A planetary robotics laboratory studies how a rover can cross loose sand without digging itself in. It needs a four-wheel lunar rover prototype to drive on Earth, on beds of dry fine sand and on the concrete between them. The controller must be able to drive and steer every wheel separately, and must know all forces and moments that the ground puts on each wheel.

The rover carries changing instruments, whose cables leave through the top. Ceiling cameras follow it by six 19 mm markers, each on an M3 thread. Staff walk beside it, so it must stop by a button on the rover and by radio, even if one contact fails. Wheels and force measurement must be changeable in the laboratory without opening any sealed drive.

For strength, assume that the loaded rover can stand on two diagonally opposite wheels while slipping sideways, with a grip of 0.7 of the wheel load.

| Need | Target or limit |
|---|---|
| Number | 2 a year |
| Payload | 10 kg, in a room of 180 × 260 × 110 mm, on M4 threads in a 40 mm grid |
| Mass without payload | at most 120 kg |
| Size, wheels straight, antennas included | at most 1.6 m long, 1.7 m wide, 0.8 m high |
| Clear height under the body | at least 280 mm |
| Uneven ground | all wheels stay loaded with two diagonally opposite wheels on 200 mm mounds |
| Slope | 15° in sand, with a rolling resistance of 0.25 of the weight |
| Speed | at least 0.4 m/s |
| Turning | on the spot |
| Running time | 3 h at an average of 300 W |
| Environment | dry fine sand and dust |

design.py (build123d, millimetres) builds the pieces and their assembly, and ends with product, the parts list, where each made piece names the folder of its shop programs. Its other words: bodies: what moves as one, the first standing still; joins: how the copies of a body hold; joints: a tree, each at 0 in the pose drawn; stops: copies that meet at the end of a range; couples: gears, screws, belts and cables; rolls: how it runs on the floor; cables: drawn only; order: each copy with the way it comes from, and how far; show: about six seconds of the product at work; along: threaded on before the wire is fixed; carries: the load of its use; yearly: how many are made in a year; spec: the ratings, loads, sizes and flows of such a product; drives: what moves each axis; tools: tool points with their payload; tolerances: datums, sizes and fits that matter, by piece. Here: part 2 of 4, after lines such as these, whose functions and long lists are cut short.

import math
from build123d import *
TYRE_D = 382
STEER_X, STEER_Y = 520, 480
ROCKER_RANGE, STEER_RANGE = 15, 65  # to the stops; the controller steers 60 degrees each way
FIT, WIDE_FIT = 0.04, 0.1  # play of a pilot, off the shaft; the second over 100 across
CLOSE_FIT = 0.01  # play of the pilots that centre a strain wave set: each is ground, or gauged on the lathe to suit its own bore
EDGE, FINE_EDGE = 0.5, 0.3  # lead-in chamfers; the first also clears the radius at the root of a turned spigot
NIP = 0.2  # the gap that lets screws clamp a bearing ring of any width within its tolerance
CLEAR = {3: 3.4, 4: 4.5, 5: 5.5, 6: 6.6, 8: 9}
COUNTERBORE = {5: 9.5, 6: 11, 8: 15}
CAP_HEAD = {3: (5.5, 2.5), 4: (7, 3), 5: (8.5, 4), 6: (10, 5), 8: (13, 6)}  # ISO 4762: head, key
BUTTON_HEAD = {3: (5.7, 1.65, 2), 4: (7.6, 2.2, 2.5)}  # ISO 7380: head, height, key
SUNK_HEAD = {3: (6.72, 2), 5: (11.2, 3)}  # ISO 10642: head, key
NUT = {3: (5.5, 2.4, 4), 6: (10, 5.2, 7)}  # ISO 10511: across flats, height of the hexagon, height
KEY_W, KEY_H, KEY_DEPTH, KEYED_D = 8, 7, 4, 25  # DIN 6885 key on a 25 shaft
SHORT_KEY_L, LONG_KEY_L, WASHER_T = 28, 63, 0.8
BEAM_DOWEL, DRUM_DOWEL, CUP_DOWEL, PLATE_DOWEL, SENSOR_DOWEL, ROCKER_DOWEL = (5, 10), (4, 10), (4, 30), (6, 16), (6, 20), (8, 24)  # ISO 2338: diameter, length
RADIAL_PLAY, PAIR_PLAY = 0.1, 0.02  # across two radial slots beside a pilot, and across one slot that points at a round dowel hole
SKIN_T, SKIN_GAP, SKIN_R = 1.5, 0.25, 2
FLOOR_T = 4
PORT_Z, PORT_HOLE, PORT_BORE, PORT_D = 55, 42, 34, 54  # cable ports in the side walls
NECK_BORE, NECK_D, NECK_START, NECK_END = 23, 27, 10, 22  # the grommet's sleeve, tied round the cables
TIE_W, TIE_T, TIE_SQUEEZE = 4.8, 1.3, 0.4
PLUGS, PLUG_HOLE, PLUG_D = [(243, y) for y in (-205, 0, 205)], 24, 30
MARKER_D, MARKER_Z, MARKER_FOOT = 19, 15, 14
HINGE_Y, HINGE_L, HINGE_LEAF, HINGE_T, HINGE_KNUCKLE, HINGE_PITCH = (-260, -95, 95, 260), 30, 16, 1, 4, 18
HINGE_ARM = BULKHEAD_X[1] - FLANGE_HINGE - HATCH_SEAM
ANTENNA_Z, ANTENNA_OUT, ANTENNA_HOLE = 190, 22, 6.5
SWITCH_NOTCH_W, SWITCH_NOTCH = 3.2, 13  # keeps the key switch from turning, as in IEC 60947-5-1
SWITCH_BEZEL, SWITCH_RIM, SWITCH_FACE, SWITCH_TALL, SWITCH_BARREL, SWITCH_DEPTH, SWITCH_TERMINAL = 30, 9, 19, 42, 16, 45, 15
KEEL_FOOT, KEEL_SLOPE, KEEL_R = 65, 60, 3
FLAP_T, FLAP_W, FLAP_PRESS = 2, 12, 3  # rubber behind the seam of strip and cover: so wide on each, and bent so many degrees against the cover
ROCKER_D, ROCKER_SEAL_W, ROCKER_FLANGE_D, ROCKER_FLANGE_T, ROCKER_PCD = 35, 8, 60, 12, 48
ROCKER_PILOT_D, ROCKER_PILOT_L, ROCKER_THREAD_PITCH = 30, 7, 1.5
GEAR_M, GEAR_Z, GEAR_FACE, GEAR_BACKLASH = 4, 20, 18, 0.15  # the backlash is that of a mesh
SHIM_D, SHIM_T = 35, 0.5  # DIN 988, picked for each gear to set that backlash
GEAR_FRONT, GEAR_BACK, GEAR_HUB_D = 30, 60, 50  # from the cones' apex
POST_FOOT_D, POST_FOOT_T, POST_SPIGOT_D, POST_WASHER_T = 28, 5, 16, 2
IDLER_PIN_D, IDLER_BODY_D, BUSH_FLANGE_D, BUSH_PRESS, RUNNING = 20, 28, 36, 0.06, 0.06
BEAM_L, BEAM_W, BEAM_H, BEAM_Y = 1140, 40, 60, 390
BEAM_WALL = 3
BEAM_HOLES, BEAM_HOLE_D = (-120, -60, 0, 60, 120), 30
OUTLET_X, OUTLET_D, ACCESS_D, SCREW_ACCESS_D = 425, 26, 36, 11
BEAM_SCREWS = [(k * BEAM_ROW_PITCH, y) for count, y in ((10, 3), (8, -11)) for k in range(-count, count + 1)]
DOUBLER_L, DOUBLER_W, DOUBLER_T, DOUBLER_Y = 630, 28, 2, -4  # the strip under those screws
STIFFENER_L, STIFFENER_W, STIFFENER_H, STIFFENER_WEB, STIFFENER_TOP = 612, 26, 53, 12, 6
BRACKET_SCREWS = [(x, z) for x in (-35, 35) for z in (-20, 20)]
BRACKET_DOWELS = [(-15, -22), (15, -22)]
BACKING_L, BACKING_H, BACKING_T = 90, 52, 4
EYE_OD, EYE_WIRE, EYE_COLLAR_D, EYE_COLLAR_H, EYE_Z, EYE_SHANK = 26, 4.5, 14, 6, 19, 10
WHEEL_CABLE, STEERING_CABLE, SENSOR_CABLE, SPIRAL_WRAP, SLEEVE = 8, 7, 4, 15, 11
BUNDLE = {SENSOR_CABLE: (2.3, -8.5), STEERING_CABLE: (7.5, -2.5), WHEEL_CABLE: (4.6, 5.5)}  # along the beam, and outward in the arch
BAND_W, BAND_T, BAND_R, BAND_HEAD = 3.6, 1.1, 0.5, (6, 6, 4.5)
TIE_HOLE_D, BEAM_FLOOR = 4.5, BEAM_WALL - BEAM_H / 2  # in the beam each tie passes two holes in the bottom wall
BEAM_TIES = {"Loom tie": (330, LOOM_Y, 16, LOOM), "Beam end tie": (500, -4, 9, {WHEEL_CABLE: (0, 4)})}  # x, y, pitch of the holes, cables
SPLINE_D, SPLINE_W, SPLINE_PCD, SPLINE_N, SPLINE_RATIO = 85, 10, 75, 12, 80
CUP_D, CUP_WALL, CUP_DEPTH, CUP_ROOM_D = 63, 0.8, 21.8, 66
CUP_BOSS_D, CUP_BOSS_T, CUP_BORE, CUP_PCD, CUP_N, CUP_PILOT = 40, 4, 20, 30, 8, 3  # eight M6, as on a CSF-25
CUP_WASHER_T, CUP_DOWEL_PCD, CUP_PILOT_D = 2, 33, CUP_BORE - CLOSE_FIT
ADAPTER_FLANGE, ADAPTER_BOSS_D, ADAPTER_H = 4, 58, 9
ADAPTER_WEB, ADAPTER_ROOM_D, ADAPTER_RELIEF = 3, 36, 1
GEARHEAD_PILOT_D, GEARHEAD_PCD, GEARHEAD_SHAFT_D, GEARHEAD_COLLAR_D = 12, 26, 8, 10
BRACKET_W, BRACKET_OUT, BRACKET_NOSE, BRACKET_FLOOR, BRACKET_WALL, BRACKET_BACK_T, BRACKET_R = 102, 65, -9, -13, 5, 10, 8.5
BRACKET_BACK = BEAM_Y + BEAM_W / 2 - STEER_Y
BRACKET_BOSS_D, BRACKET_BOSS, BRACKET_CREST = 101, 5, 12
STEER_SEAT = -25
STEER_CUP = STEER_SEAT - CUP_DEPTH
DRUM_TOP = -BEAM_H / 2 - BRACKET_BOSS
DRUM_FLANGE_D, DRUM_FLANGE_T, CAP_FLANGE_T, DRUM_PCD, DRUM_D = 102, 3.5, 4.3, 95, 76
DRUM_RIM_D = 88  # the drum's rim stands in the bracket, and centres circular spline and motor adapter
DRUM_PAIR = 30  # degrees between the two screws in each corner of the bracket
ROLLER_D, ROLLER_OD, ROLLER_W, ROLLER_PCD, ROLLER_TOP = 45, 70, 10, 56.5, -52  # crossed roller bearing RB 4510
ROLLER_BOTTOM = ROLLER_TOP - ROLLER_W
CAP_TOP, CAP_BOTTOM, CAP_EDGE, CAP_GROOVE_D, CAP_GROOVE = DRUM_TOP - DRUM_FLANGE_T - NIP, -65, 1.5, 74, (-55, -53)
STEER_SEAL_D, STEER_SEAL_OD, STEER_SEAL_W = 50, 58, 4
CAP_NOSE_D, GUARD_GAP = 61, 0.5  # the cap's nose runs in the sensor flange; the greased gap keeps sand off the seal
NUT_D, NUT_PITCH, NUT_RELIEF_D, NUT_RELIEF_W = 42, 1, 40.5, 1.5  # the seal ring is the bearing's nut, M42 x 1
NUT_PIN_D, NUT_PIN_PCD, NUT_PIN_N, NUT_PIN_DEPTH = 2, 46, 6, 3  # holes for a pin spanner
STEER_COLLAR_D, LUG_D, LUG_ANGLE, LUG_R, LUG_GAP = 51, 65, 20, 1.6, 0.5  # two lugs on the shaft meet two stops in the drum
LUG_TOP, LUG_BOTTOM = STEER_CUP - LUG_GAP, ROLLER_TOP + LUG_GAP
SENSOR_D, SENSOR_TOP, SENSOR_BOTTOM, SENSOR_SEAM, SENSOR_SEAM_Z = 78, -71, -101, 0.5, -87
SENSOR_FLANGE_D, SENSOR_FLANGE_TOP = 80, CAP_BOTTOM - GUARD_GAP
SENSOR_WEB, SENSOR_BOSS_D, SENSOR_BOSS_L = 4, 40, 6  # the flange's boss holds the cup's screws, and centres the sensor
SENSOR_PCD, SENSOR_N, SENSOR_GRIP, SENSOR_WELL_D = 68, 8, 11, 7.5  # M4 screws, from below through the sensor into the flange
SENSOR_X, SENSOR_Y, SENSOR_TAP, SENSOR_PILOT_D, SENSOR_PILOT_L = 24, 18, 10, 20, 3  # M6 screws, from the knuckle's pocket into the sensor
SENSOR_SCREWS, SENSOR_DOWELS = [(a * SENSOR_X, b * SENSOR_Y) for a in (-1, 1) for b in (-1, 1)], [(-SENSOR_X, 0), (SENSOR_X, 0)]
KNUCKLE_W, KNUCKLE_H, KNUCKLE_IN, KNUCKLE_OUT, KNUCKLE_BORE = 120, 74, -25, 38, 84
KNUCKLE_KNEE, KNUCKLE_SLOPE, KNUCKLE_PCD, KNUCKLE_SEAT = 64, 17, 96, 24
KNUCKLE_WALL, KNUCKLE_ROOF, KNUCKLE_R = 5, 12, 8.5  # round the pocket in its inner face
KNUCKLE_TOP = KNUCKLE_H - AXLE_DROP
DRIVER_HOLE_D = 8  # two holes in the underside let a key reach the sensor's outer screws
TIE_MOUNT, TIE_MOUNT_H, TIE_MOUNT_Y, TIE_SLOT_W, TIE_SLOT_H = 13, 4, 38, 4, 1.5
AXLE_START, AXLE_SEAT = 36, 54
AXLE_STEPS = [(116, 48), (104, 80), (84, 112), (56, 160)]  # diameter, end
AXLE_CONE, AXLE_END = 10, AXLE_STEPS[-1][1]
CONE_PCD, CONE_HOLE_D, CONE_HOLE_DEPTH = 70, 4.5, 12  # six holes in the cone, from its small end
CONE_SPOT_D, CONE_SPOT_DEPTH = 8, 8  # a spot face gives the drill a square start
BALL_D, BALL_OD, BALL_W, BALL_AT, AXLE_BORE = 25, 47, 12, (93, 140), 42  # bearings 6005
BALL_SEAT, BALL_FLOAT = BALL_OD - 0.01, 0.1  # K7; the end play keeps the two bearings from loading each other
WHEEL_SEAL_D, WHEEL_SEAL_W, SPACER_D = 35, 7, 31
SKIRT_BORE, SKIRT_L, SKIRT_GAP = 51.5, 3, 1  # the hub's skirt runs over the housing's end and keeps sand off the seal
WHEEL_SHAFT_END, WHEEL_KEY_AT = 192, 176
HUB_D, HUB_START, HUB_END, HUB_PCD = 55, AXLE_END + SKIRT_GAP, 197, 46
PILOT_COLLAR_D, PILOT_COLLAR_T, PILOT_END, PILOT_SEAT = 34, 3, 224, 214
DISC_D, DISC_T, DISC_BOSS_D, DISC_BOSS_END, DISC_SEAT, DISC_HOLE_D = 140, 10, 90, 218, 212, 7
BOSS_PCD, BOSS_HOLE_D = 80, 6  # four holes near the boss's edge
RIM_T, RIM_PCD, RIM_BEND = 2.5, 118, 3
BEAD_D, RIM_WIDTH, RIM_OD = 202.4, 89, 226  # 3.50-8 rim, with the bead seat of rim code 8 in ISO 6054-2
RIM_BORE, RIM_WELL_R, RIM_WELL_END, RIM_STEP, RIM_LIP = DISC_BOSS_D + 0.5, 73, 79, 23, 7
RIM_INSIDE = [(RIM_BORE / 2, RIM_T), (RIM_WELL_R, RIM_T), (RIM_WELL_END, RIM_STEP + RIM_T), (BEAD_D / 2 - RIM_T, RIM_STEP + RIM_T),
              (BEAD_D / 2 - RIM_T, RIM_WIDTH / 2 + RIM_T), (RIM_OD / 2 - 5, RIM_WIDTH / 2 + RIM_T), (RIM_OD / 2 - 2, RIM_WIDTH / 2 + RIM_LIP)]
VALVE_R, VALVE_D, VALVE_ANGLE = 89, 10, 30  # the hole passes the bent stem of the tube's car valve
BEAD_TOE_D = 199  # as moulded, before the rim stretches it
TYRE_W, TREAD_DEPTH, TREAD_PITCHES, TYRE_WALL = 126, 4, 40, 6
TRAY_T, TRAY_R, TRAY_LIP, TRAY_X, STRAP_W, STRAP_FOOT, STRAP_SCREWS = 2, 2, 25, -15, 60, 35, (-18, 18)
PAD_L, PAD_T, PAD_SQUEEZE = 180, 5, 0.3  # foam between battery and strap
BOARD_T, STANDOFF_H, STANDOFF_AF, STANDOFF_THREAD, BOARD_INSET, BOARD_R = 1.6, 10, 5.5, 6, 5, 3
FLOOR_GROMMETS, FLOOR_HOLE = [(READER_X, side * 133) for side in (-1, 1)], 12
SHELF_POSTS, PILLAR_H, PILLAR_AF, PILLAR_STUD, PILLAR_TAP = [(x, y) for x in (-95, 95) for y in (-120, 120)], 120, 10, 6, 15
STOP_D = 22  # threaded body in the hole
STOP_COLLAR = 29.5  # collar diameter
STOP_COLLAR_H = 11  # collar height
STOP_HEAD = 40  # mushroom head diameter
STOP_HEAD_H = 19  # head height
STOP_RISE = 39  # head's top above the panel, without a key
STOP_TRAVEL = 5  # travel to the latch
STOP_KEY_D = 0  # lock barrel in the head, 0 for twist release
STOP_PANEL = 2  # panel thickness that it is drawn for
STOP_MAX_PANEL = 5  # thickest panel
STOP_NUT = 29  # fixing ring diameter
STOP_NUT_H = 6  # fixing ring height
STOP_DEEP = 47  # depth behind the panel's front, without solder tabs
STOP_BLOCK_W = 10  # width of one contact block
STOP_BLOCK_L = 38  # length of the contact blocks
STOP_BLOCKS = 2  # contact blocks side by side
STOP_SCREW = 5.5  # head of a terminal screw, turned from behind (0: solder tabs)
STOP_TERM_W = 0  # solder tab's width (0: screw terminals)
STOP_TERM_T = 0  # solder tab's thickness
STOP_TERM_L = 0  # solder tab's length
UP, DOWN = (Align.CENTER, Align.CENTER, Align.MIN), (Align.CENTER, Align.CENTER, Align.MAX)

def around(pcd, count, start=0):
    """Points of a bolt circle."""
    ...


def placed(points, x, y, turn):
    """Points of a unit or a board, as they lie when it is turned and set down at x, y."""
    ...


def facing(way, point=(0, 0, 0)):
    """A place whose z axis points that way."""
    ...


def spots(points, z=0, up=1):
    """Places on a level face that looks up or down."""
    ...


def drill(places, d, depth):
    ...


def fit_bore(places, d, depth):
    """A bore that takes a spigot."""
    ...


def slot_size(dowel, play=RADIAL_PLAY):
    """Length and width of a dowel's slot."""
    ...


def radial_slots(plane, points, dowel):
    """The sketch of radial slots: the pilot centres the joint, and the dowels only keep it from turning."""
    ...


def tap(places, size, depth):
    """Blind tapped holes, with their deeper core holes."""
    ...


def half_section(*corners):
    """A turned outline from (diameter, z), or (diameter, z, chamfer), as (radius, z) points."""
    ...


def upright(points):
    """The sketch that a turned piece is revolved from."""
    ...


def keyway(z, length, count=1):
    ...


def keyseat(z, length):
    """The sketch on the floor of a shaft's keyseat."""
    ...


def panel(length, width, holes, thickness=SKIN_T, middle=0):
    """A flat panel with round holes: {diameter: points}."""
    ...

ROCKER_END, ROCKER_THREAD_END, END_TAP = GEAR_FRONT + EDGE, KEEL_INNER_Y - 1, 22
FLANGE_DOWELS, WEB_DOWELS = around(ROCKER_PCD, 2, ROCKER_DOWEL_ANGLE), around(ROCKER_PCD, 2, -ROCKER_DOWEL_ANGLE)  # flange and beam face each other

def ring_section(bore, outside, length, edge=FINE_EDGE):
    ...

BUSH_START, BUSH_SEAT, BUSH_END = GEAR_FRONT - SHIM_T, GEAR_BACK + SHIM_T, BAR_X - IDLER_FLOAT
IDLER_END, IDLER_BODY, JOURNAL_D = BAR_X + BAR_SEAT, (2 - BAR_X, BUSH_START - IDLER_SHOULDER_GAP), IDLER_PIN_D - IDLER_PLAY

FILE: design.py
IDLER_PIN = half_section(
    (0, -IDLER_END), (JOURNAL_D, -IDLER_END, 1), (JOURNAL_D, IDLER_BODY[0]), (IDLER_BODY_D, IDLER_BODY[0], EDGE),
    (IDLER_BODY_D, IDLER_BODY[1], EDGE), (JOURNAL_D, IDLER_BODY[1]), (JOURNAL_D, IDLER_END, 1), (0, IDLER_END))


def make_idler_pin():
    with BuildPart() as part:
        revolve(upright(IDLER_PIN))
        tap(spots([(0, 0)], IDLER_END) + spots([(0, 0)], -IDLER_END, -1), 8, END_TAP)
    return part.part


BUSH_BORE = IDLER_PIN_D + 0.05  # the bore closes to size as the bush is pressed in; bar and pin hold bush and gear between them
IDLER_BUSH = half_section((BUSH_BORE, BUSH_START, EDGE), (KEYED_D + BUSH_PRESS, BUSH_START, EDGE), (KEYED_D + BUSH_PRESS, BUSH_SEAT), (BUSH_FLANGE_D, BUSH_SEAT, EDGE),
                          (BUSH_FLANGE_D, BUSH_END, EDGE), (BUSH_BORE, BUSH_END, EDGE))


def make_idler_bush():
    with BuildPart() as part:
        revolve(upright(IDLER_BUSH))
    return part.part


def make_mitre_gear():
    """The cones' apex is the origin; each tooth tapers toward it."""
    pitch_r, lean = GEAR_M * GEAR_Z / 2, math.sqrt(0.5)
    cone, root = pitch_r / lean, 1.25 * GEAR_M
    toe, pressure = 1 - GEAR_FACE / cone, math.radians(20)

    def flank(rise):
        slant = math.acos(min(1, cone * math.cos(pressure) / (cone + rise)))
        angle = (math.pi * GEAR_M / 2 - GEAR_BACKLASH / 2) / 2 / cone + math.tan(pressure) - pressure - math.tan(slant) + slant
        return (cone + rise) * math.cos(angle) - cone, (cone + rise) * math.sin(angle)

    with BuildPart() as tooth:
        for size in (1, toe):
            with BuildSketch(Plane((size * pitch_r, 0, size * pitch_r), x_dir=(1, 0, -1), z_dir=(1, 0, 1))):
                side = [(size * u, size * v) for u, v in map(flank, (-root - 1, 0, GEAR_M))]
                with BuildLine():
                    ThreePointArc(*side)
                    ThreePointArc(*[(u, -v) for u, v in side])
                    for u, v in side[::2]:
                        Line((u, v), (u, -v))
                make_face()
        loft(ruled=True)
    heel = (pitch_r - (root - 0.5) * lean, pitch_r + (root + 0.5) * lean)
    with BuildPart() as part:
        revolve(upright([(KEYED_D / 2, GEAR_FRONT), (GEAR_FRONT * heel[0] / heel[1], GEAR_FRONT), heel, (heel[0] - 3, heel[1] + 3),
                         (GEAR_HUB_D / 2, heel[1] + 3), (GEAR_HUB_D / 2, GEAR_BACK), (KEYED_D / 2, GEAR_BACK)]))
        with PolarLocations(0, GEAR_Z):
            add(tooth.part)
        keyway(GEAR_FRONT, GEAR_BACK)
    return part.part


# ---- Rocker beam
BEAM_ENDS = (-STEER_X, STEER_X)
BEAM_PINS, BEAM_SLOTS = ([(end + x, z) for end in BEAM_ENDS] for x, z in BRACKET_DOWELS)
BEAM_OUTER_HOLES = {BEAM_HOLE_D: [(x, 0) for x in BEAM_HOLES], OUTLET_D: [(-OUTLET_X, 0), (OUTLET_X, 0)],
                    CLEAR[6]: [(end + x, z) for end in BEAM_ENDS for x, z in BRACKET_SCREWS], BEAM_DOWEL[0]: BEAM_PINS}
BEAM_INNER_HOLES = {ACCESS_D: [(end, 0) for end in BEAM_ENDS], ROCKER_PILOT_D + 1: [(0, 0)], SCREW_ACCESS_D: BEAM_OUTER_HOLES[CLEAR[6]],
                    CLEAR[6]: around(ROCKER_PCD, 6), CLEAR[8]: WEB_DOWELS}
TIE_HOLES = spots([(end * x, y + k * pitch / 2) for x, y, pitch, _ in BEAM_TIES.values() for end in (-1, 1) for k in (-1, 1)], -BEAM_H / 2, -1)


def make_beam():
    with BuildPart() as part:
        with BuildSketch(Plane.YZ):
            Rectangle(BEAM_W, BEAM_H)
            Rectangle(BEAM_W - 2 * BEAM_WALL, BEAM_H - 2 * BEAM_WALL, mode=Mode.SUBTRACT)
        extrude(amount=BEAM_L / 2, both=True)
        for side, holes in ((1, BEAM_OUTER_HOLES), (-1, BEAM_INNER_HOLES)):
            for d, points in holes.items():
                drill([facing((0, side, 0), (x, side * BEAM_W / 2, z)) for x, z in points], d, BEAM_WALL)
        with BuildSketch(Plane.XZ.offset(-BEAM_W / 2)):
            with Locations(*BEAM_SLOTS):
                SlotOverall(*slot_size(BEAM_DOWEL, PAIR_PLAY))
        extrude(amount=BEAM_WALL, mode=Mode.SUBTRACT)
        drill(spots([(end, 0) for end in BEAM_ENDS], BEAM_H / 2), CLEAR[6], BEAM_WALL)
        drill(spots(BEAM_SCREWS, BEAM_H / 2), CLEAR[3], BEAM_WALL)
        drill(TIE_HOLES, TIE_HOLE_D, BEAM_WALL)
    return part.part


DOUBLER_HOLES = placed(BEAM_SCREWS, 0, -DOUBLER_Y, 0)


def make_beam_doubler():
    with BuildPart() as part:
        add(panel(DOUBLER_L, DOUBLER_W, {}, DOUBLER_T))
        with Locations(*spots(DOUBLER_HOLES, DOUBLER_T)):
            CounterSinkHole(CLEAR[3] / 2, SUNK_HEAD[3][0] / 2, DOUBLER_T, 90)
    return part.part


STIFFENER_Y, STIFFENER_Z, STIFFENER_TAP = BEAM_WALL - BEAM_W / 2, BEAM_H / 2 - BEAM_WALL, 7


def make_beam_stiffener():
    with BuildPart() as part:
        with BuildSketch(Plane.YZ):
            with Locations((STIFFENER_Y, STIFFENER_Z)):
                Rectangle(STIFFENER_WEB, STIFFENER_H, align=(Align.MIN, Align.MAX))
                Rectangle(STIFFENER_W, STIFFENER_TOP, align=(Align.MIN, Align.MAX))
        extrude(amount=STIFFENER_L / 2, both=True)
        tap(spots(BEAM_SCREWS, STIFFENER_Z), 3, STIFFENER_TAP)
        fit_bore([facing((0, -1, 0), (0, STIFFENER_Y, 0))], ROCKER_PILOT_D, STIFFENER_WEB)
        tap([facing((0, -1, 0), (x, STIFFENER_Y, z)) for x, z in around(ROCKER_PCD, 6)], 6, STIFFENER_WEB)
        drill([facing((0, -1, 0), (x, STIFFENER_Y, z)) for x, z in WEB_DOWELS], ROCKER_DOWEL[0], STIFFENER_WEB)
    return part.part


def make_backing_plate():
    return panel(BACKING_L, BACKING_H, {CLEAR[6]: BRACKET_SCREWS}, BACKING_T)


# ---- Steering unit
BRACKET_SIDE = [(BRACKET_BACK, -BEAM_H / 2), (BRACKET_OUT, -BEAM_H / 2), (BRACKET_OUT, BRACKET_NOSE), (BRACKET_BACK + BRACKET_CREST, BEAM_H / 2), (BRACKET_BACK, BEAM_H / 2)]
POCKET_W, POCKET_BACK, POCKET_OUT = BRACKET_W - 2 * BRACKET_WALL, BRACKET_BACK + BRACKET_BACK_T, BRACKET_OUT - BRACKET_WALL
BRACKET_TAP, BEAM_DOWEL_DEPTH, DRUM_DOWEL_DEPTH = 13, BEAM_DOWEL[1] - BEAM_WALL + 1, DRUM_DOWEL[1] - DRUM_FLANGE_T + 1
DRUM_SCREWS = around(DRUM_PCD, 4, 45 - DRUM_PAIR / 2) + around(DRUM_PCD, 4, 45 + DRUM_PAIR / 2)
DRUM_DOWELS, CUP_DOWELS = around(DRUM_PCD, 2, 90), around(CUP_DOWEL_PCD, 2, 180 / CUP_N)


def make_steering_bracket():
    with BuildPart() as part:
        with Locations((0, 0, DRUM_TOP)):
            Cone(BRACKET_BOSS_D / 2, BRACKET_BOSS_D / 2 + BRACKET_BOSS, BRACKET_BOSS, align=UP)
        Box(BRACKET_W, 2 * BRACKET_OUT, 2 * BEAM_H, mode=Mode.INTERSECT)
        with BuildSketch(Plane.YZ):
            Polygon(*BRACKET_SIDE, align=None)
        extrude(amount=BRACKET_W / 2, both=True)
        with BuildSketch(Plane.XY.offset(BRACKET_FLOOR)):
            with Locations((0, (POCKET_BACK + POCKET_OUT) / 2)):
                RectangleRounded(POCKET_W, POCKET_OUT - POCKET_BACK, BRACKET_R)
        extrude(amount=BEAM_H, mode=Mode.SUBTRACT)
        fit_bore(spots([(0, 0)], DRUM_TOP, -1), DRUM_RIM_D, BRACKET_FLOOR - DRUM_TOP)
        drill(spots(DRUM_SCREWS, BRACKET_FLOOR), CLEAR[4], BEAM_H)
        tap([facing((0, -1, 0), (x, BRACKET_BACK, z)) for x, z in BRACKET_SCREWS], 6, BRACKET_TAP)
        drill([facing((0, -1, 0), (x, BRACKET_BACK, z)) for x, z in BRACKET_DOWELS], BEAM_DOWEL[0], BEAM_DOWEL_DEPTH)
        drill(spots(DRUM_DOWELS, DRUM_TOP, -1), DRUM_DOWEL[0], DRUM_DOWEL_DEPTH)
    return part.part


def wings(hub, span, angle, root=LUG_R, tip=LUG_R):
    """A disc with two opposite sectors: the shaft's lugs, or the opening in the drum that they swing in."""
    rays = [math.radians(k * angle / 2) for k in (-1, 0, 1)]
    with BuildSketch() as sketch:
        with PolarLocations(0, 2):
            Polygon((0, 0), *[(span * math.cos(a), span * math.sin(a)) for a in rays], align=None)
        Circle(hub / 2)
        Circle(span / 2, mode=Mode.INTERSECT)
        for d, radius in ((span, tip), (hub, root)):
            fillet([v for v in sketch.vertices() if abs(math.hypot(v.X, v.Y) - d / 2) < 0.01 and abs(v.Y) > 1], radius)
    return sketch.sketch


LUGS, LUG_WAY = (STEER_COLLAR_D, LUG_D, LUG_ANGLE), (STEER_COLLAR_D + 2 * LUG_GAP, CUP_ROOM_D, LUG_ANGLE + 2 * STEER_RANGE)
SPLINE_TAP, DRUM_UNDER, DRUM_SLEEVE_D = 8, DRUM_TOP - DRUM_FLANGE_T, ROLLER_OD - CLOSE_FIT
STEERING_DRUM = half_section(  # its sleeve shares the bearing's bore, and presses the outer ring into the cap; sleeve and rim are turned in one chucking
    (CUP_ROOM_D, ROLLER_TOP), (DRUM_SLEEVE_D, ROLLER_TOP, EDGE), (DRUM_SLEEVE_D, DRUM_UNDER), (DRUM_FLANGE_D, DRUM_UNDER, EDGE),
    (DRUM_FLANGE_D, DRUM_TOP, EDGE), (DRUM_RIM_D - FIT, DRUM_TOP), (DRUM_RIM_D - FIT, BRACKET_FLOOR, EDGE), (SPLINE_D, BRACKET_FLOOR, FINE_EDGE),
    (SPLINE_D, STEER_SEAT), (CUP_ROOM_D, STEER_SEAT, EDGE),
    (CUP_ROOM_D, LUG_TOP), (LUG_WAY[0], LUG_TOP), (LUG_WAY[0], LUG_BOTTOM), (CUP_ROOM_D, LUG_BOTTOM))


def make_steering_drum():
    with BuildPart() as part:
        revolve(upright(STEERING_DRUM))
        extrude(Pos(0, 0, LUG_BOTTOM) * wings(*LUG_WAY), LUG_TOP - LUG_BOTTOM, mode=Mode.SUBTRACT)
        tap(spots(around(SPLINE_PCD, SPLINE_N), STEER_SEAT), 4, SPLINE_TAP)
        drill(spots(DRUM_SCREWS, DRUM_TOP), CLEAR[4], DRUM_FLANGE_T)
        extrude(radial_slots(Plane.XY.offset(DRUM_TOP), DRUM_DOWELS, DRUM_DOWEL), -DRUM_FLANGE_T, mode=Mode.SUBTRACT)
    return part.part


SHAFT_END = SENSOR_TOP + SENSOR_WEB
CAP_UNDER, CAP_NOSE = CAP_TOP - CAP_FLANGE_T, SHAFT_END + GUARD_GAP
DRUM_CAP = half_section(  # the bracket's eight screws draw it up, through the drum's flange
    (STEER_SEAL_OD, CAP_NOSE, FINE_EDGE), (CAP_NOSE_D, CAP_NOSE, FINE_EDGE), (CAP_NOSE_D, CAP_BOTTOM), (DRUM_D, CAP_BOTTOM, CAP_EDGE),
    (DRUM_D, CAP_GROOVE[0]), (CAP_GROOVE_D, CAP_GROOVE[0]), (CAP_GROOVE_D, CAP_GROOVE[1]), (DRUM_D, CAP_GROOVE[1]),
    (DRUM_D, CAP_UNDER), (DRUM_FLANGE_D, CAP_UNDER, EDGE), (DRUM_FLANGE_D, CAP_TOP, EDGE), (ROLLER_OD, CAP_TOP, EDGE), (ROLLER_OD, ROLLER_BOTTOM),
    (STEER_SEAL_OD, ROLLER_BOTTOM, FINE_EDGE))


def make_drum_cap():
    with BuildPart() as part:
        revolve(upright(DRUM_CAP))
        drill(spots(DRUM_SCREWS, CAP_TOP), 4, CAP_FLANGE_T)
    return part.part


NUT_RELIEF = (ROLLER_BOTTOM - EDGE, ROLLER_BOTTOM - EDGE + NUT_RELIEF_W)
STEERING_SHAFT = half_section(  # the cup's eight screws clamp it face to face between cup and sensor flange, past the bearing
    (0, SHAFT_END - SENSOR_PILOT_L), (SENSOR_PILOT_D - FIT, SHAFT_END - SENSOR_PILOT_L, EDGE), (SENSOR_PILOT_D - FIT, SHAFT_END), (NUT_D, SHAFT_END, EDGE),
    (NUT_D, NUT_RELIEF[0]), (NUT_RELIEF_D, NUT_RELIEF[0]), (NUT_RELIEF_D, NUT_RELIEF[1]), (ROLLER_D, NUT_RELIEF[1], FINE_EDGE),
    (ROLLER_D, ROLLER_TOP), (STEER_COLLAR_D, ROLLER_TOP), (STEER_COLLAR_D, LUG_TOP), (CUP_BOSS_D, LUG_TOP), (CUP_BOSS_D, STEER_CUP),
    (CUP_PILOT_D, STEER_CUP), (CUP_PILOT_D, STEER_CUP + CUP_PILOT, EDGE), (0, STEER_CUP + CUP_PILOT))


def make_steering_shaft():
    with BuildPart() as part:
        revolve(upright(STEERING_SHAFT))
        extrude(Pos(0, 0, LUG_BOTTOM) * wings(*LUGS), LUG_TOP - LUG_BOTTOM)
        drill(spots(around(CUP_PCD, CUP_N), STEER_CUP), CLEAR[6], STEER_CUP - SHAFT_END)
        drill(spots(CUP_DOWELS, STEER_CUP), CUP_DOWEL[0], STEER_CUP - SHAFT_END)
    return part.part


SEAL_RING_L = ROLLER_BOTTOM - SHAFT_END - NIP  # it ends short of the sensor flange
SEAL_RING = ring_section(NUT_D, STEER_SEAL_D, SEAL_RING_L)  # with threadlocker and 60 N m, it clamps the bearing's inner ring with 9 kN
NUT_PINS = spots(around(NUT_PIN_PCD, NUT_PIN_N), 0, -1)


def make_seal_ring():
    with BuildPart() as part:
        revolve(upright(SEAL_RING))
        drill(NUT_PINS, NUT_PIN_D, NUT_PIN_DEPTH)
    return part.part


SENSOR_BOSS_END, SENSOR_RIM_T, SENSOR_RIM_BORE = SENSOR_TOP - SENSOR_BOSS_L, SENSOR_FLANGE_TOP - SENSOR_TOP, CAP_NOSE_D + 2 * GUARD_GAP
SENSOR_BOLTS, SENSOR_PINS = around(SENSOR_PCD, SENSOR_N, 180 / SENSOR_N), around(SENSOR_PCD, 2, 90)
SENSOR_FLANGE = half_section(  # the sensor lies on it with its whole face, and comes off while reducer and bearing stay shut
    (SENSOR_PILOT_D, SENSOR_BOSS_END), (SENSOR_BOSS_D - FIT, SENSOR_BOSS_END, EDGE), (SENSOR_BOSS_D - FIT, SENSOR_TOP), (SENSOR_FLANGE_D, SENSOR_TOP, EDGE),
    (SENSOR_FLANGE_D, SENSOR_FLANGE_TOP, EDGE), (SENSOR_RIM_BORE, SENSOR_FLANGE_TOP, FINE_EDGE), (SENSOR_RIM_BORE, SHAFT_END), (SENSOR_PILOT_D, SHAFT_END, EDGE))


def make_sensor_flange():
    with BuildPart() as part:
        revolve(upright(SENSOR_FLANGE))
        drill(spots(around(CUP_PCD, CUP_N), SHAFT_END), 6, SHAFT_END - SENSOR_BOSS_END)
        drill(spots(CUP_DOWELS, SHAFT_END), CUP_DOWEL[0], SHAFT_END - SENSOR_BOSS_END)
        drill(spots(SENSOR_BOLTS, SENSOR_FLANGE_TOP), 4, SENSOR_RIM_T)
        extrude(radial_slots(Plane.XY.offset(SENSOR_FLANGE_TOP), SENSOR_PINS, DRUM_DOWEL), -SENSOR_RIM_T, mode=Mode.SUBTRACT)
    return part.part


SENSOR_PLATE_T = SENSOR_BOTTOM - KNUCKLE_TOP
SENSOR_DOWEL_OUT = (SENSOR_DOWEL[1] - SENSOR_PLATE_T) / 2  # on each side of the plate
SENSOR_DOWEL_DEPTH = SENSOR_DOWEL_OUT + 1
SENSOR_PLATE = half_section(  # it backs and covers the sensor's lower face, which overhangs the knuckle
    (0, KNUCKLE_TOP - SENSOR_PILOT_L), (SENSOR_PILOT_D - FIT, KNUCKLE_TOP - SENSOR_PILOT_L, EDGE), (SENSOR_PILOT_D - FIT, KNUCKLE_TOP), (SENSOR_D, KNUCKLE_TOP, EDGE),
    (SENSOR_D, SENSOR_BOTTOM, EDGE), (SENSOR_PILOT_D - FIT, SENSOR_BOTTOM), (SENSOR_PILOT_D - FIT, SENSOR_BOTTOM + SENSOR_PILOT_L, EDGE), (0, SENSOR_BOTTOM + SENSOR_PILOT_L))


def make_sensor_plate():
    with BuildPart() as part:
        revolve(upright(SENSOR_PLATE))
        drill(spots(SENSOR_SCREWS, SENSOR_BOTTOM), CLEAR[6], SENSOR_PLATE_T)
        extrude(radial_slots(Plane.XY.offset(SENSOR_BOTTOM), SENSOR_DOWELS, SENSOR_DOWEL), -SENSOR_PLATE_T, mode=Mode.SUBTRACT)
    return part.part

def make_cup_washer():
    with BuildPart() as part:
        with BuildSketch():
            Circle(CUP_BOSS_D / 2)
            Circle(CUP_BORE / 2, mode=Mode.SUBTRACT)
            with PolarLocations(CUP_PCD / 2, CUP_N):
                Circle(CLEAR[6] / 2, mode=Mode.SUBTRACT)
        extrude(amount=CUP_WASHER_T)
    return part.part


MOTOR_ADAPTER = half_section(
    (CUP_ROOM_D, 0), (SPLINE_D - CLOSE_FIT, 0, FINE_EDGE), (SPLINE_D - CLOSE_FIT, ADAPTER_FLANGE, EDGE), (ADAPTER_BOSS_D, ADAPTER_FLANGE), (ADAPTER_BOSS_D, ADAPTER_H, 1),
    (GEARHEAD_PILOT_D, ADAPTER_H, EDGE), (GEARHEAD_PILOT_D, ADAPTER_H - ADAPTER_WEB), (ADAPTER_ROOM_D, ADAPTER_H - ADAPTER_WEB), (ADAPTER_ROOM_D, ADAPTER_RELIEF),
    (CUP_ROOM_D, ADAPTER_RELIEF))


def make_motor_adapter():
    with BuildPart() as part:
        revolve(upright(MOTOR_ADAPTER))
        drill(spots(around(SPLINE_PCD, SPLINE_N), ADAPTER_FLANGE), CLEAR[4], ADAPTER_FLANGE)
        with Locations(*spots(around(GEARHEAD_PCD, 4, 45), ADAPTER_H - ADAPTER_WEB, -1)):
            CounterSinkHole(CLEAR[3] / 2, SUNK_HEAD[3][0] / 2, ADAPTER_WEB, 90)
    return part.part


# ---- Wheel drive: z runs outboard along the axle, y is up
KNUCKLE_BOLTS = around(KNUCKLE_PCD, 6, 30)
ROOF_HOLES, KNUCKLE_PINS = ([facing((0, 1, 0), (x, KNUCKLE_H, z)) for x, z in points] for points in (SENSOR_SCREWS, SENSOR_DOWELS))
DRIVER_HOLES, DRIVER_HOLE_DEPTH = [facing((0, -1, 0), (x, -KNUCKLE_W / 2, SENSOR_Y)) for x in (-SENSOR_X, SENSOR_X)], 3 * KNUCKLE_WALL
HOLLOW_W, HOLLOW_H = KNUCKLE_W - 2 * KNUCKLE_WALL, KNUCKLE_H - KNUCKLE_ROOF


def make_knuckle():
    with BuildPart() as part:
        with BuildSketch(Plane.XY.offset(KNUCKLE_IN)):
            Circle(KNUCKLE_W / 2)
            Rectangle(KNUCKLE_W, KNUCKLE_H, align=(Align.CENTER, Align.MIN))
        extrude(amount=KNUCKLE_OUT - KNUCKLE_IN)
        with BuildSketch(Plane.XY.offset(KNUCKLE_IN)) as hollow:
            Circle(HOLLOW_W / 2)
            Rectangle(HOLLOW_W, HOLLOW_H, align=(Align.CENTER, Align.MIN))
            fillet(hollow.vertices().group_by(Axis.Y)[-1], KNUCKLE_R)
        extrude(amount=KNUCKLE_SEAT - KNUCKLE_IN, mode=Mode.SUBTRACT)
        split(bisect_by=Plane(Pos(0, KNUCKLE_KNEE, KNUCKLE_IN) * Rot(-KNUCKLE_SLOPE, 0, 0)), keep=Keep.TOP)
        Hole(KNUCKLE_BORE / 2)
        fit_bore(spots([(0, 0)], KNUCKLE_OUT), AXLE_STEPS[0][0], KNUCKLE_OUT - AXLE_START)
        drill(spots(KNUCKLE_BOLTS, KNUCKLE_OUT), CLEAR[5], KNUCKLE_OUT - KNUCKLE_SEAT)
        fit_bore([facing((0, 1, 0), (0, KNUCKLE_H, 0))], SENSOR_PILOT_D, SENSOR_PILOT_L + EDGE)
        drill(ROOF_HOLES, CLEAR[6], KNUCKLE_ROOF)
        extrude(radial_slots(Plane.XZ.offset(-KNUCKLE_H), SENSOR_DOWELS, SENSOR_DOWEL), SENSOR_DOWEL_DEPTH, mode=Mode.SUBTRACT)
        drill(DRIVER_HOLES, DRIVER_HOLE_D, DRIVER_HOLE_DEPTH)
    return part.part


(FLANGE_D, FLANGE_END), (BARREL_D, BARREL_END), (WAIST_D, WAIST_END), (NOSE_D, _) = AXLE_STEPS
AXLE_TAP, AXLE_CUP = 15, AXLE_SEAT + CUP_DEPTH
CONE_END, CONE_HOLES = WAIST_END + AXLE_CONE, around(CONE_PCD, 6)
AXLE_HOUSING = half_section(
    (SPLINE_D, AXLE_START, EDGE), (FLANGE_D - WIDE_FIT, AXLE_START, EDGE), (FLANGE_D - WIDE_FIT, FLANGE_END, 1), (BARREL_D, FLANGE_END), (BARREL_D, BARREL_END, 2), (WAIST_D, BARREL_END),
    (WAIST_D, WAIST_END), (NOSE_D, CONE_END), (NOSE_D, AXLE_END - SKIRT_L, EDGE), (SKIRT_BORE - SKIRT_GAP, AXLE_END - SKIRT_L), (SKIRT_BORE - SKIRT_GAP, AXLE_END, EDGE),
    (BALL_SEAT, AXLE_END, EDGE), (BALL_SEAT, BALL_AT[1] - BALL_FLOAT), (AXLE_BORE, BALL_AT[1] - BALL_FLOAT),
    (AXLE_BORE, BALL_AT[0] + BALL_W), (BALL_SEAT, BALL_AT[0] + BALL_W), (BALL_SEAT, BALL_AT[0] - 2, EDGE), (CUP_ROOM_D, BALL_AT[0] - 2), (CUP_ROOM_D, AXLE_SEAT, EDGE), (SPLINE_D, AXLE_SEAT))


def make_axle_housing():
    with BuildPart() as part:
        revolve(upright(AXLE_HOUSING))
        tap(spots(around(SPLINE_PCD, SPLINE_N), AXLE_SEAT, -1), 4, SPLINE_TAP)
        tap(spots(KNUCKLE_BOLTS, AXLE_START, -1), 5, AXLE_TAP)
        drill(spots(CONE_HOLES, CONE_END), CONE_SPOT_D, CONE_SPOT_DEPTH)
        drill(spots(CONE_HOLES, CONE_END), CONE_HOLE_D, CONE_HOLE_DEPTH)
    return part.part


CUP_TAP = 10
WHEEL_SHAFT = half_section(
    (0, AXLE_CUP - CUP_PILOT), (CUP_PILOT_D, AXLE_CUP - CUP_PILOT, EDGE), (CUP_PILOT_D, AXLE_CUP), (CUP_BOSS_D, AXLE_CUP, EDGE), (CUP_BOSS_D, BALL_AT[0] - 2, EDGE),
    (SPACER_D, BALL_AT[0] - 2), (SPACER_D, BALL_AT[0]), (BALL_D, BALL_AT[0]), (BALL_D, WHEEL_SHAFT_END, 1), (0, WHEEL_SHAFT_END))


def make_wheel_shaft():
    with BuildPart() as part:
        revolve(upright(WHEEL_SHAFT))
        extrude(keyseat(WHEEL_KEY_AT, SHORT_KEY_L), KEY_H, mode=Mode.SUBTRACT)
        tap(spots(around(CUP_PCD, CUP_N), AXLE_CUP, -1), 6, CUP_TAP)
        tap(spots([(0, 0)], WHEEL_SHAFT_END), 8, END_TAP)
    return part.part


BEARING_SPACER = ring_section(BALL_D + 0.2, SPACER_D, BALL_AT[1] - BALL_AT[0] - BALL_W)


def make_bearing_spacer():
    with BuildPart() as part:
        revolve(upright(BEARING_SPACER))
    return part.part


WHEEL_RING_AT = BALL_AT[1] + BALL_W
WHEEL_SEAL_RING = (KEYED_D + FIT, WHEEL_SEAL_D, HUB_START - WHEEL_RING_AT)  # bore, track, length; the hub clamps it against the bearing


def make_wheel_seal_ring():
    with BuildPart() as part:
        revolve(upright(ring_section(*WHEEL_SEAL_RING)))
    return part.part


HUB_TAP = 12
HUB = half_section((KEYED_D + FIT / 2, HUB_START, EDGE), (SKIRT_BORE, HUB_START), (SKIRT_BORE, HUB_START - SKIRT_L, EDGE), (HUB_D, HUB_START - SKIRT_L, EDGE),
                   (HUB_D, HUB_END, EDGE), (KEYED_D + FIT / 2, HUB_END, EDGE))


def make_hub():
    with BuildPart() as part:
        revolve(upright(HUB))
        tap(spots(around(HUB_PCD, 6, 30), HUB_END), 5, HUB_TAP)
        keyway(HUB_START, HUB_END - HUB_START)
    return part.part


HUB_PILOT = half_section(
    (CLEAR[8], HUB_END - 3), (KEYED_D - FIT, HUB_END - 3, EDGE), (KEYED_D - FIT, HUB_END), (PILOT_COLLAR_D, HUB_END), (PILOT_COLLAR_D, HUB_END + PILOT_COLLAR_T, EDGE),
    (KEYED_D - FIT, HUB_END + PILOT_COLLAR_T), (KEYED_D - FIT, PILOT_END, 1), (COUNTERBORE[8], PILOT_END), (COUNTERBORE[8], PILOT_SEAT), (CLEAR[8], PILOT_SEAT))


def make_hub_pilot():
    with BuildPart() as part:
        revolve(upright(HUB_PILOT))
    return part.part


WHEEL_ADAPTER = half_section(
    (PILOT_COLLAR_D + 1, HUB_END), (DISC_D, HUB_END, 1), (DISC_D, HUB_END + DISC_T, 1), (DISC_BOSS_D, HUB_END + DISC_T), (DISC_BOSS_D, DISC_BOSS_END, 1),
    (KEYED_D, DISC_BOSS_END, EDGE), (KEYED_D, HUB_END + PILOT_COLLAR_T + EDGE, EDGE), (PILOT_COLLAR_D + 1, HUB_END + PILOT_COLLAR_T + EDGE))
DISC_HOLES = around(RIM_PCD, 6, 20) + around(RIM_PCD, 6, 40)


def make_wheel_adapter():
    with BuildPart() as part:
        revolve(upright(WHEEL_ADAPTER))
        drill(spots(around(HUB_PCD, 6, 30), DISC_BOSS_END), CLEAR[5], DISC_BOSS_END - HUB_END)
        drill(spots(around(HUB_PCD, 6, 30), DISC_BOSS_END), COUNTERBORE[5], DISC_BOSS_END - DISC_SEAT)
        drill(spots(around(RIM_PCD, 6), HUB_END + DISC_T), 8, DISC_T)
        drill(spots(DISC_HOLES, HUB_END + DISC_T), DISC_HOLE_D, DISC_T)
        drill(spots(around(BOSS_PCD, 4, 45), DISC_BOSS_END), BOSS_HOLE_D, DISC_BOSS_END - HUB_END - DISC_T)
    return part.part


def rim_inside():
    """The rim's dished side, from its bore to its lip."""
    with BuildLine() as line:
        FilletPolyline(*RIM_INSIDE, radius=RIM_BEND + RIM_T / 2)
    return line.wire()


def make_inner_rim_half():
    """The inboard half, closed all round the tube."""
    with BuildPart() as part:
        with BuildSketch(Plane.XZ):
            make_face(rim_inside().offset_2d(RIM_T, side=Side.RIGHT).edges())
        revolve()
        drill(spots(around(RIM_PCD, 6), RIM_T), CLEAR[8], RIM_T)
    return part.part


def make_rim_half():
    """The outboard half: the same dish, with the valve's hole."""
    with BuildPart() as part:
        add(make_inner_rim_half())
        drill(spots(around(2 * VALVE_R, 1, VALVE_ANGLE), RIM_STEP + RIM_T), VALVE_D, RIM_T)
    return part.part


# Tread blocks of one pitch on one side, as (along the tread, across it); the other side is the same turned about.
TREAD_RIB = [(-14, -4), (-7, -1), (7, -7), (14, -4), (14, 4), (7, 1), (-7, 7), (-14, 4)]
TREAD_BLOCKS = [[(-16, 7), (-7, 10.5), (7, 4.5), (10, 6), (17, 18), (20, 31), (7, 33), (-6, 31), (-9, 19)],
                [(-5.5, 33), (6, 35), (7.5, 48), (6, 66), (-4.5, 66), (-4, 48)],
                [(8, 35), (20, 33), (21, 48), (19, 66), (8, 66), (9.5, 48)]]


def make_tyre():
    r, w, bead, seat = TYRE_D / 2, TYRE_W / 2, RIM_WIDTH / 2, BEAD_TOE_D / 2
    other = lambda points: [(u, -v) for u, v in points]

    def crown(inset, drop):
        """Crown and shoulders as (radius, across), so far under the tread and ending so far below its top."""
        half = [(r - drop, w - 2 - inset), (r - 14 - inset / 2, w - 6.5 - 0.8 * inset), (r - 8 - inset, w - 14.5 - inset / 2), (r - 3.4 - inset, w - 28), (r - 0.6 - inset, w - 48)]
        return half + other(half[::-1])

    blocks = []
    for outline in (TREAD_RIB, *TREAD_BLOCKS, *[[(-u, -v) for u, v in block] for block in TREAD_BLOCKS]):
        middle = sum(u for u, _ in outline) / len(outline)
        with BuildPart() as block:  # flat along the tread
            with BuildSketch(Plane.YZ.offset(r - 35)):
                Polygon(*[(u - middle, v) for u, v in outline], align=None)
            extrude(amount=40)
            with BuildSketch(Plane.XZ):
                Polygon(*crown(0, 23), *crown(TREAD_DEPTH + 3, 23)[::-1], align=None)
            extrude(amount=25, both=True, mode=Mode.INTERSECT)
        blocks.append(block.part.rotate(Axis.Z, math.degrees(middle / r)))
    half_pitch = math.pi / TREAD_PITCHES
    with BuildPart() as belt:  # the floor of the grooves
        with BuildSketch(Plane.XZ):
            Polygon(*crown(TREAD_DEPTH, 26), *crown(TREAD_DEPTH + 4.5, 26)[::-1], align=None)
        extrude(amount=25, both=True)
        with BuildSketch():
            Polygon((0, 0), *[(2 * r, side * 2 * r * math.tan(half_pitch)) for side in (-1, 1)], align=None)
        extrude(amount=w, both=True, mode=Mode.INTERSECT)
    with BuildPart() as part:
        with BuildSketch(Plane.XZ):
            with BuildLine():
                outside, inside = crown(TREAD_DEPTH + 2, 29), crown(TREAD_DEPTH + TYRE_WALL, 32)
                Polyline(*outside)
                Polyline(*inside)
                for side in (list, other):
                    ThreePointArc(*side([outside[0], (r - 50, w), (RIM_OD / 2 + 1, bead + 5)]))
                    Polyline(*side([(RIM_OD / 2 + 1, bead + 5), (RIM_OD / 2 - 4, bead), (seat + 2, bead), (seat, bead - 2), (seat, bead - 12), (r - 55, w - TYRE_WALL - 1), inside[0]]))
            make_face()
        revolve()
        for layer in (belt.part, blocks):
            with PolarLocations(0, TREAD_PITCHES):
                add(layer)
    return part.part


# ---- Bought parts
def ring(bore, outside, length, z=0):
    with BuildPart() as part:
        with Locations((0, 0, z)):
            Cylinder(outside / 2, length, align=UP)
        Hole(bore / 2)
    return part.part


def turned(*corners):
    with BuildPart() as part:
        revolve(upright(half_section(*corners)))
    return part.part


def hexagon(across, z):
    with BuildSketch(Plane.XY.offset(z)) as sketch:
        RegularPolygon(across / 2, 6, major_radius=False)
    return sketch.sketch


def make_cap_screw(d, length):
    head, key = CAP_HEAD[d]
    with BuildPart() as part:
        add(turned((0, -length), (d, -length, 0.1 * d), (d, 0), (head, 0), (head, d, 0.08 * d), (0, d)))
        extrude(hexagon(key, d), -0.55 * d, mode=Mode.SUBTRACT)
    return part.part


def make_button_screw(d, length):
    head, height, key = BUTTON_HEAD[d]
    with BuildPart() as part:
        with BuildSketch(Plane.XZ):
            with BuildLine():
                Polyline((0.22 * head, height), (0, height), (0, -length), (d / 2, -length), (d / 2, 0), (head / 2, 0), (head / 2, 0.15 * height))
                RadiusArc((0.22 * head, height), (head / 2, 0.15 * height), 0.6 * head)
            make_face()
        revolve()
        extrude(hexagon(key, height), -0.7 * height, mode=Mode.SUBTRACT)
    return part.part


def make_sunk_screw(d, length):
    head, key = SUNK_HEAD[d]
    with BuildPart() as part:
        add(turned((0, -length), (d, -length), (d, (d - head) / 2), (head, 0), (0, 0)))
        extrude(hexagon(key, 0), -0.4 * d, mode=Mode.SUBTRACT)
    return part.part


def make_wheel_bolt():
    with BuildPart() as part:
        Cylinder(4, 16, align=DOWN)
        extrude(hexagon(13, 0), 5.3)
    return part.part


def nut(d, across, height):
    with BuildPart() as part:
        extrude(hexagon(across, 0), height)
        Hole(d / 2)
    return part.part


def make_nut(d):
    across, height, top = NUT[d]
    with BuildPart() as part:
        add(nut(d, across, height))
        add(turned((d, height), (0.94 * across, height), (0.94 * across, top, 0.07 * across), (d, top)))
    return part.part


def make_antenna_nut():
    return nut(6, 10, 3.2)


def standoff(d, across, height, stud, socket):
    with BuildPart() as part:
        extrude(hexagon(across, 0), height)
        Cylinder(d / 2, stud, align=DOWN)
        drill(spots([(0, 0)], height), d, socket)
    return part.part


def make_standoff():
    return standoff(3, STANDOFF_AF, STANDOFF_H, STANDOFF_THREAD, STANDOFF_THREAD)


def make_shelf_pillar():
    return standoff(5, PILLAR_AF, PILLAR_H, PILLAR_STUD, PILLAR_TAP)


def make_dowel(d, length):
    return turned((0, 0), (d, 0, 0.1 * d), (d, length, 0.1 * d), (0, length))


def make_key(length):
    with BuildPart() as part:
        extrude(keyseat(0, length), KEY_H)
    return part.part


def make_washer():
    return ring(3.7, 11, WASHER_T)


def make_post_washer():
    return ring(8.4, 24, POST_WASHER_T)


def make_gear_shim():
    return ring(KEYED_D + 0.1, SHIM_D, SHIM_T)


def make_keel_seal(length):
    """As fitted: the origin is the keel's knee, x points outward and y up."""
    rise = math.radians(KEEL_SLOPE + FLAP_PRESS)
    outer = [(0, FLAP_W), (0, 0), (-FLAP_W * math.cos(rise), -FLAP_W * math.sin(rise))]
    with BuildPart() as part:
        with BuildSketch():
            Polygon(*[(x - FLAP_T, y) for x, y in outer], *outer[::-1], align=None)
        extrude(amount=length / 2, both=True)
    return part.part


def make_thumb_screw():
    return turned((0, -6), (3, -6), (3, 0), (6, 0), (6, 8), (12, 8, EDGE), (12, 13, 1), (0, 13))


def make_eye_bolt():
    with BuildPart() as part:
        Cylinder(3, EYE_SHANK, align=DOWN)
        Cone(EYE_COLLAR_D / 2, EYE_WIRE, EYE_COLLAR_H + 3, align=UP)
        with Locations((0, 0, EYE_Z)):
            Torus((EYE_OD - EYE_WIRE) / 2, EYE_WIRE / 2, rotation=(90, 0, 0))
    return part.part


def make_marker():
    with BuildPart() as part:
        Cone(MARKER_FOOT / 2, MARKER_FOOT / 3, MARKER_Z - MARKER_D / 3, align=UP)
        with Locations((0, 0, MARKER_Z)):
            Sphere(MARKER_D / 2)
        drill(spots([(0, 0)], 0, -1), 3, 8)
    return part.part


def make_lid_plug():
    return turned((0, -SKIN_T - 2), (PLUG_HOLE - 1, -SKIN_T - 2), (PLUG_HOLE + 1.5, -SKIN_T), (PLUG_HOLE, -SKIN_T), (PLUG_HOLE, 0), (PLUG_D, 0), (PLUG_D, 3, 2), (0, 3))


def grommet(bore, hole, outside, wall, high):
    return turned((bore, -wall - 3), (hole - 1, -wall - 3), (hole + 1.5, -wall), (hole, -wall), (hole, 0), (outside, 0), (outside, high, high / 2), (bore, high, 1))


def make_port_grommet():
    root = -SKIN_T - 3
    with BuildPart() as part:
        add(grommet(PORT_BORE, PORT_HOLE, PORT_D, SKIN_T, 5))
        add(turned((PORT_BORE, root), (NECK_BORE, -NECK_START), (NECK_BORE, -NECK_END), (NECK_D, -NECK_END), (NECK_D, -NECK_START - 1), (PORT_HOLE - 1, root)))
    return part.part


def make_cable_tie():
    inside = NECK_D - 2 * TIE_SQUEEZE
    with BuildPart() as part:
        add(ring(inside, inside + 2 * TIE_T, TIE_W, -TIE_W / 2))
        with Locations((inside / 2 + TIE_T / 2, 0)):
            Box(5, 8, TIE_W + 3, align=(Align.MIN, Align.CENTER, Align.CENTER))
    return part.part


def taut(rounds, out=0):
    """What a taut band closes in, that lies so far out from these (x, z, radius), given anticlockwise."""
    leaves = [math.degrees(math.atan2(v - z, u - x) - math.acos((r - s) / math.hypot(u - x, v - z))) for (x, z, r), (u, v, s) in zip(rounds, rounds[1:] + rounds[:1])]
    with BuildSketch(Plane.XZ) as sketch:
        with BuildLine():
            arcs = []
            for k, (x, z, r) in enumerate(rounds):
                arcs.append(CenterArc((x, z), r + out, leaves[k - 1], (leaves[k] - leaves[k - 1]) % 360))
            for k, arc in enumerate(arcs):
                Line(arcs[k - 1] @ 1, arc @ 0)
        make_face()
    return sketch.sketch


def tie_round(rounds, head):
    """A cable tie, drawn tight and cut off; the cables run along y."""
    with BuildPart() as part:
        extrude(taut(rounds, BAND_T), BAND_W / 2, both=True)
        extrude(taut(rounds), BAND_W / 2, both=True, mode=Mode.SUBTRACT)
        with Locations(head * Pos(0, 0, BAND_T / 2)):
            Box(*BAND_HEAD, align=UP)
    return part.part


def make_mount_tie(d):
    """Through the slot of a tie mount, and round the cable that lies on it."""
    half, under = (TIE_MOUNT - TIE_SLOT_H) / 2, (TIE_MOUNT_H + TIE_SLOT_H) / 2 + BAND_R
    return tie_round([(-half, under, BAND_R), (half, under, BAND_R), (0, TIE_MOUNT_H + d / 2, d / 2)], Pos(0, 0, TIE_MOUNT_H + d))


def make_beam_tie(name):
    """Through the beam's bottom wall, whose inner face is z = 0; the head lies outside."""
    _, _, pitch, held = BEAM_TIES[name]
    half, under = (pitch - BAND_T) / 2 - BAND_R, BAND_R - BEAM_WALL
    return tie_round([(-half, under, BAND_R), (half, under, BAND_R), *[(x, z, d / 2) for d, (x, z) in held.items()]], facing((0, 0, -1), (0, 0, -BEAM_WALL)))


def make_bundle_tie():
    half = [(x, z, d / 2) for d, (x, z) in BUNDLE.items()]
    return tie_round(half + [(-x, z, r) for x, z, r in half[::-1]], Pos(0, 0, BUNDLE[WHEEL_CABLE][1] + WHEEL_CABLE / 2))


def make_battery_pad():
    with BuildPart() as part:
        Box(STRAP_W, PAD_L, PAD_T, align=UP)
    return part.part


def make_floor_grommet():
    return grommet(FLOOR_HOLE - 4, FLOOR_HOLE, FLOOR_HOLE + 5, FLOOR_T, 2.5)


def hinge_leaf(side):
    """One leaf of a butt hinge whose pin lies along y; the fixed leaf has the outer knuckles and the pin."""
    axis = Location((0, 0, HINGE_KNUCKLE / 2), (90, 0, 0))
    with BuildPart() as part:
        with Locations((side * HINGE_LEAF / 2, 0)):
            Box(HINGE_LEAF, HINGE_L, HINGE_T, align=UP)
        with Locations(axis):
            Cylinder(HINGE_KNUCKLE / 2 + 0.3, HINGE_L, mode=Mode.SUBTRACT)
        with Locations(*[Pos(0, k * HINGE_L / 3) for k in ((-1, 1) if side > 0 else (0,))]):
            Box(HINGE_KNUCKLE, HINGE_L / 3 - 0.2, HINGE_T, align=(Align.MIN if side > 0 else Align.MAX, Align.CENTER, Align.MIN))
            with Locations(axis):
                Cylinder(HINGE_KNUCKLE / 2, HINGE_L / 3 - 0.2)
        with Locations(axis):
            Cylinder(1 if side > 0 else 1.05, HINGE_L - 0.2, mode=Mode.ADD if side > 0 else Mode.SUBTRACT)
        drill(spots([(side * HINGE_ARM, k * HINGE_PITCH / 2) for k in (-1, 1)], HINGE_T), CLEAR[3], HINGE_T)
    return part.part


def make_fixed_leaf():
    return hinge_leaf(1)


def make_moving_leaf():
    return hinge_leaf(-1)


def make_antenna(length):
    """An elbow on a bulkhead jack; z points out of the wall and the rod along y."""
    with BuildPart() as part:
        Cylinder(3, 8, align=DOWN)
        Cylinder(5, ANTENNA_OUT + 5, align=UP)
        with Locations(Location((0, 0, ANTENNA_OUT), (-90, 0, 0))):
            Cone(4.5, 3.2, length, align=UP)
        fillet(part.edges().sort_by(Axis.Y)[-1], 2)
    return part.part


def make_stop_body():
    with BuildPart() as body:
        Cylinder(STOP_COLLAR / 2, STOP_COLLAR_H, align=(Align.CENTER, Align.CENTER, Align.MIN))
        fillet(body.edges().group_by(Axis.Z)[-1], 1.2)
        Cylinder(STOP_D / 2, STOP_MAX_PANEL + STOP_NUT_H + 2, rotation=(180, 0, 0), align=(Align.CENTER, Align.CENTER, Align.MIN))
        with Locations((0, 0, STOP_COLLAR_H)):
            Cylinder(0.41 * STOP_D + 0.15, 2 * STOP_TRAVEL + 2, mode=Mode.SUBTRACT)  # the head's stem slides here
    return body.part


def make_stop_head():
    with BuildPart() as head:
        with Locations((0, 0, STOP_RISE - STOP_HEAD_H / 2)):
            Cylinder(STOP_HEAD / 2, STOP_HEAD_H)
        fillet(head.edges().group_by(Axis.Z)[-1], 0.5 * STOP_HEAD_H)
        fillet(head.edges().group_by(Axis.Z)[0], 1.5)
        with Locations((0, 0, STOP_COLLAR_H - 0.8)):
            Cylinder(0.41 * STOP_D, STOP_RISE - STOP_COLLAR_H - 2, align=(Align.CENTER, Align.CENTER, Align.MIN))
        if STOP_KEY_D:
            with Locations((0, 0, STOP_RISE - 1)):
                Cylinder(STOP_KEY_D / 2, 5, align=(Align.CENTER, Align.CENTER, Align.MIN))
            with Locations((0, 0, STOP_RISE + 4)):
                Box(2, 0.55 * STOP_KEY_D, 6, mode=Mode.SUBTRACT)  # keyway
        else:
            with BuildSketch(Plane.XY.offset(STOP_RISE)):  # arrows that show the way to turn
                for a in (0, 120, 240):
                    SlotArc(CenterArc((0, 0), 0.19 * STOP_HEAD, a, 60), 0.035 * STOP_HEAD)
                    with Locations(Location((0.19 * STOP_HEAD * math.cos(math.radians(a)), 0.19 * STOP_HEAD * math.sin(math.radians(a)), 0), (0, 0, a + 30))):
                        RegularPolygon(0.07 * STOP_HEAD, 3)
            extrude(amount=-0.7, mode=Mode.SUBTRACT)
    return head.part


def make_stop_nut():
    with BuildPart() as nut:
        with Locations((0, 0, -STOP_PANEL - STOP_NUT_H / 2)):
            Cylinder(STOP_NUT / 2, STOP_NUT_H)
            with PolarLocations(STOP_NUT / 2, 12):
                Cylinder(0.05 * STOP_NUT, STOP_NUT_H, mode=Mode.SUBTRACT)
            Cylinder(STOP_D / 2, STOP_NUT_H, mode=Mode.SUBTRACT)
    return nut.part


def make_stop_contacts():
    top = -STOP_MAX_PANEL - STOP_NUT_H - 2
    with BuildPart() as contacts:
        with Locations((0, 0, top - 3)):
            Box(STOP_COLLAR, STOP_COLLAR, 6)  # coupling on the body's end
        fillet(contacts.edges().filter_by(Axis.Z), 2)
        with Locations((0, 0, (top - 6 - STOP_DEEP) / 2)):
            with GridLocations(STOP_BLOCK_W, 0, STOP_BLOCKS, 1):
                Box(STOP_BLOCK_W - 0.3, STOP_BLOCK_L, STOP_DEEP + top - 6)
        if STOP_SCREW:
            with GridLocations(STOP_BLOCK_W, STOP_BLOCK_L, STOP_BLOCKS, 2):
                with Locations((0, 0, 8 - STOP_DEEP)):
                    Box(4.5, 12, 4.5, mode=Mode.SUBTRACT)  # the wire goes in at the block's end
            with GridLocations(STOP_BLOCK_W, STOP_BLOCK_L - 10, STOP_BLOCKS, 2):
                with Locations((0, 0, -STOP_DEEP)):
                    Cylinder(STOP_SCREW / 2 + 0.5, 6, mode=Mode.SUBTRACT)
                with Locations((0, 0, 2.2 - STOP_DEEP)):
                    Cylinder(STOP_SCREW / 2, 2.4)  # terminal screw, sunk
                with Locations((0, 0, 1 - STOP_DEEP)):
                    Box(STOP_SCREW, 1, 1.6, mode=Mode.SUBTRACT)
        else:
            with Locations((0, 0, -STOP_DEEP - STOP_TERM_L / 2)):
                with GridLocations(STOP_BLOCK_W, STOP_BLOCK_L - 1.6 * STOP_TERM_W, STOP_BLOCKS, 2):
                    Box(STOP_TERM_W, STOP_TERM_T, STOP_TERM_L)
    return contacts.part


def make_main_switch():
    pocket = SWITCH_FACE + 0.3
    with BuildPart() as part:
        add(turned((0, -SWITCH_BARREL), (STOP_D, -SWITCH_BARREL), (STOP_D, 0), (SWITCH_BEZEL, 0), (SWITCH_BEZEL, SWITCH_RIM, 1.5), (pocket, SWITCH_RIM), (pocket, 2), (0, 2)))
        Box(SWITCH_NOTCH_W - 0.2, SWITCH_NOTCH - 0.3, 0.8 * SKIN_T, align=(Align.CENTER, Align.MIN, Align.MAX))
    return part.part
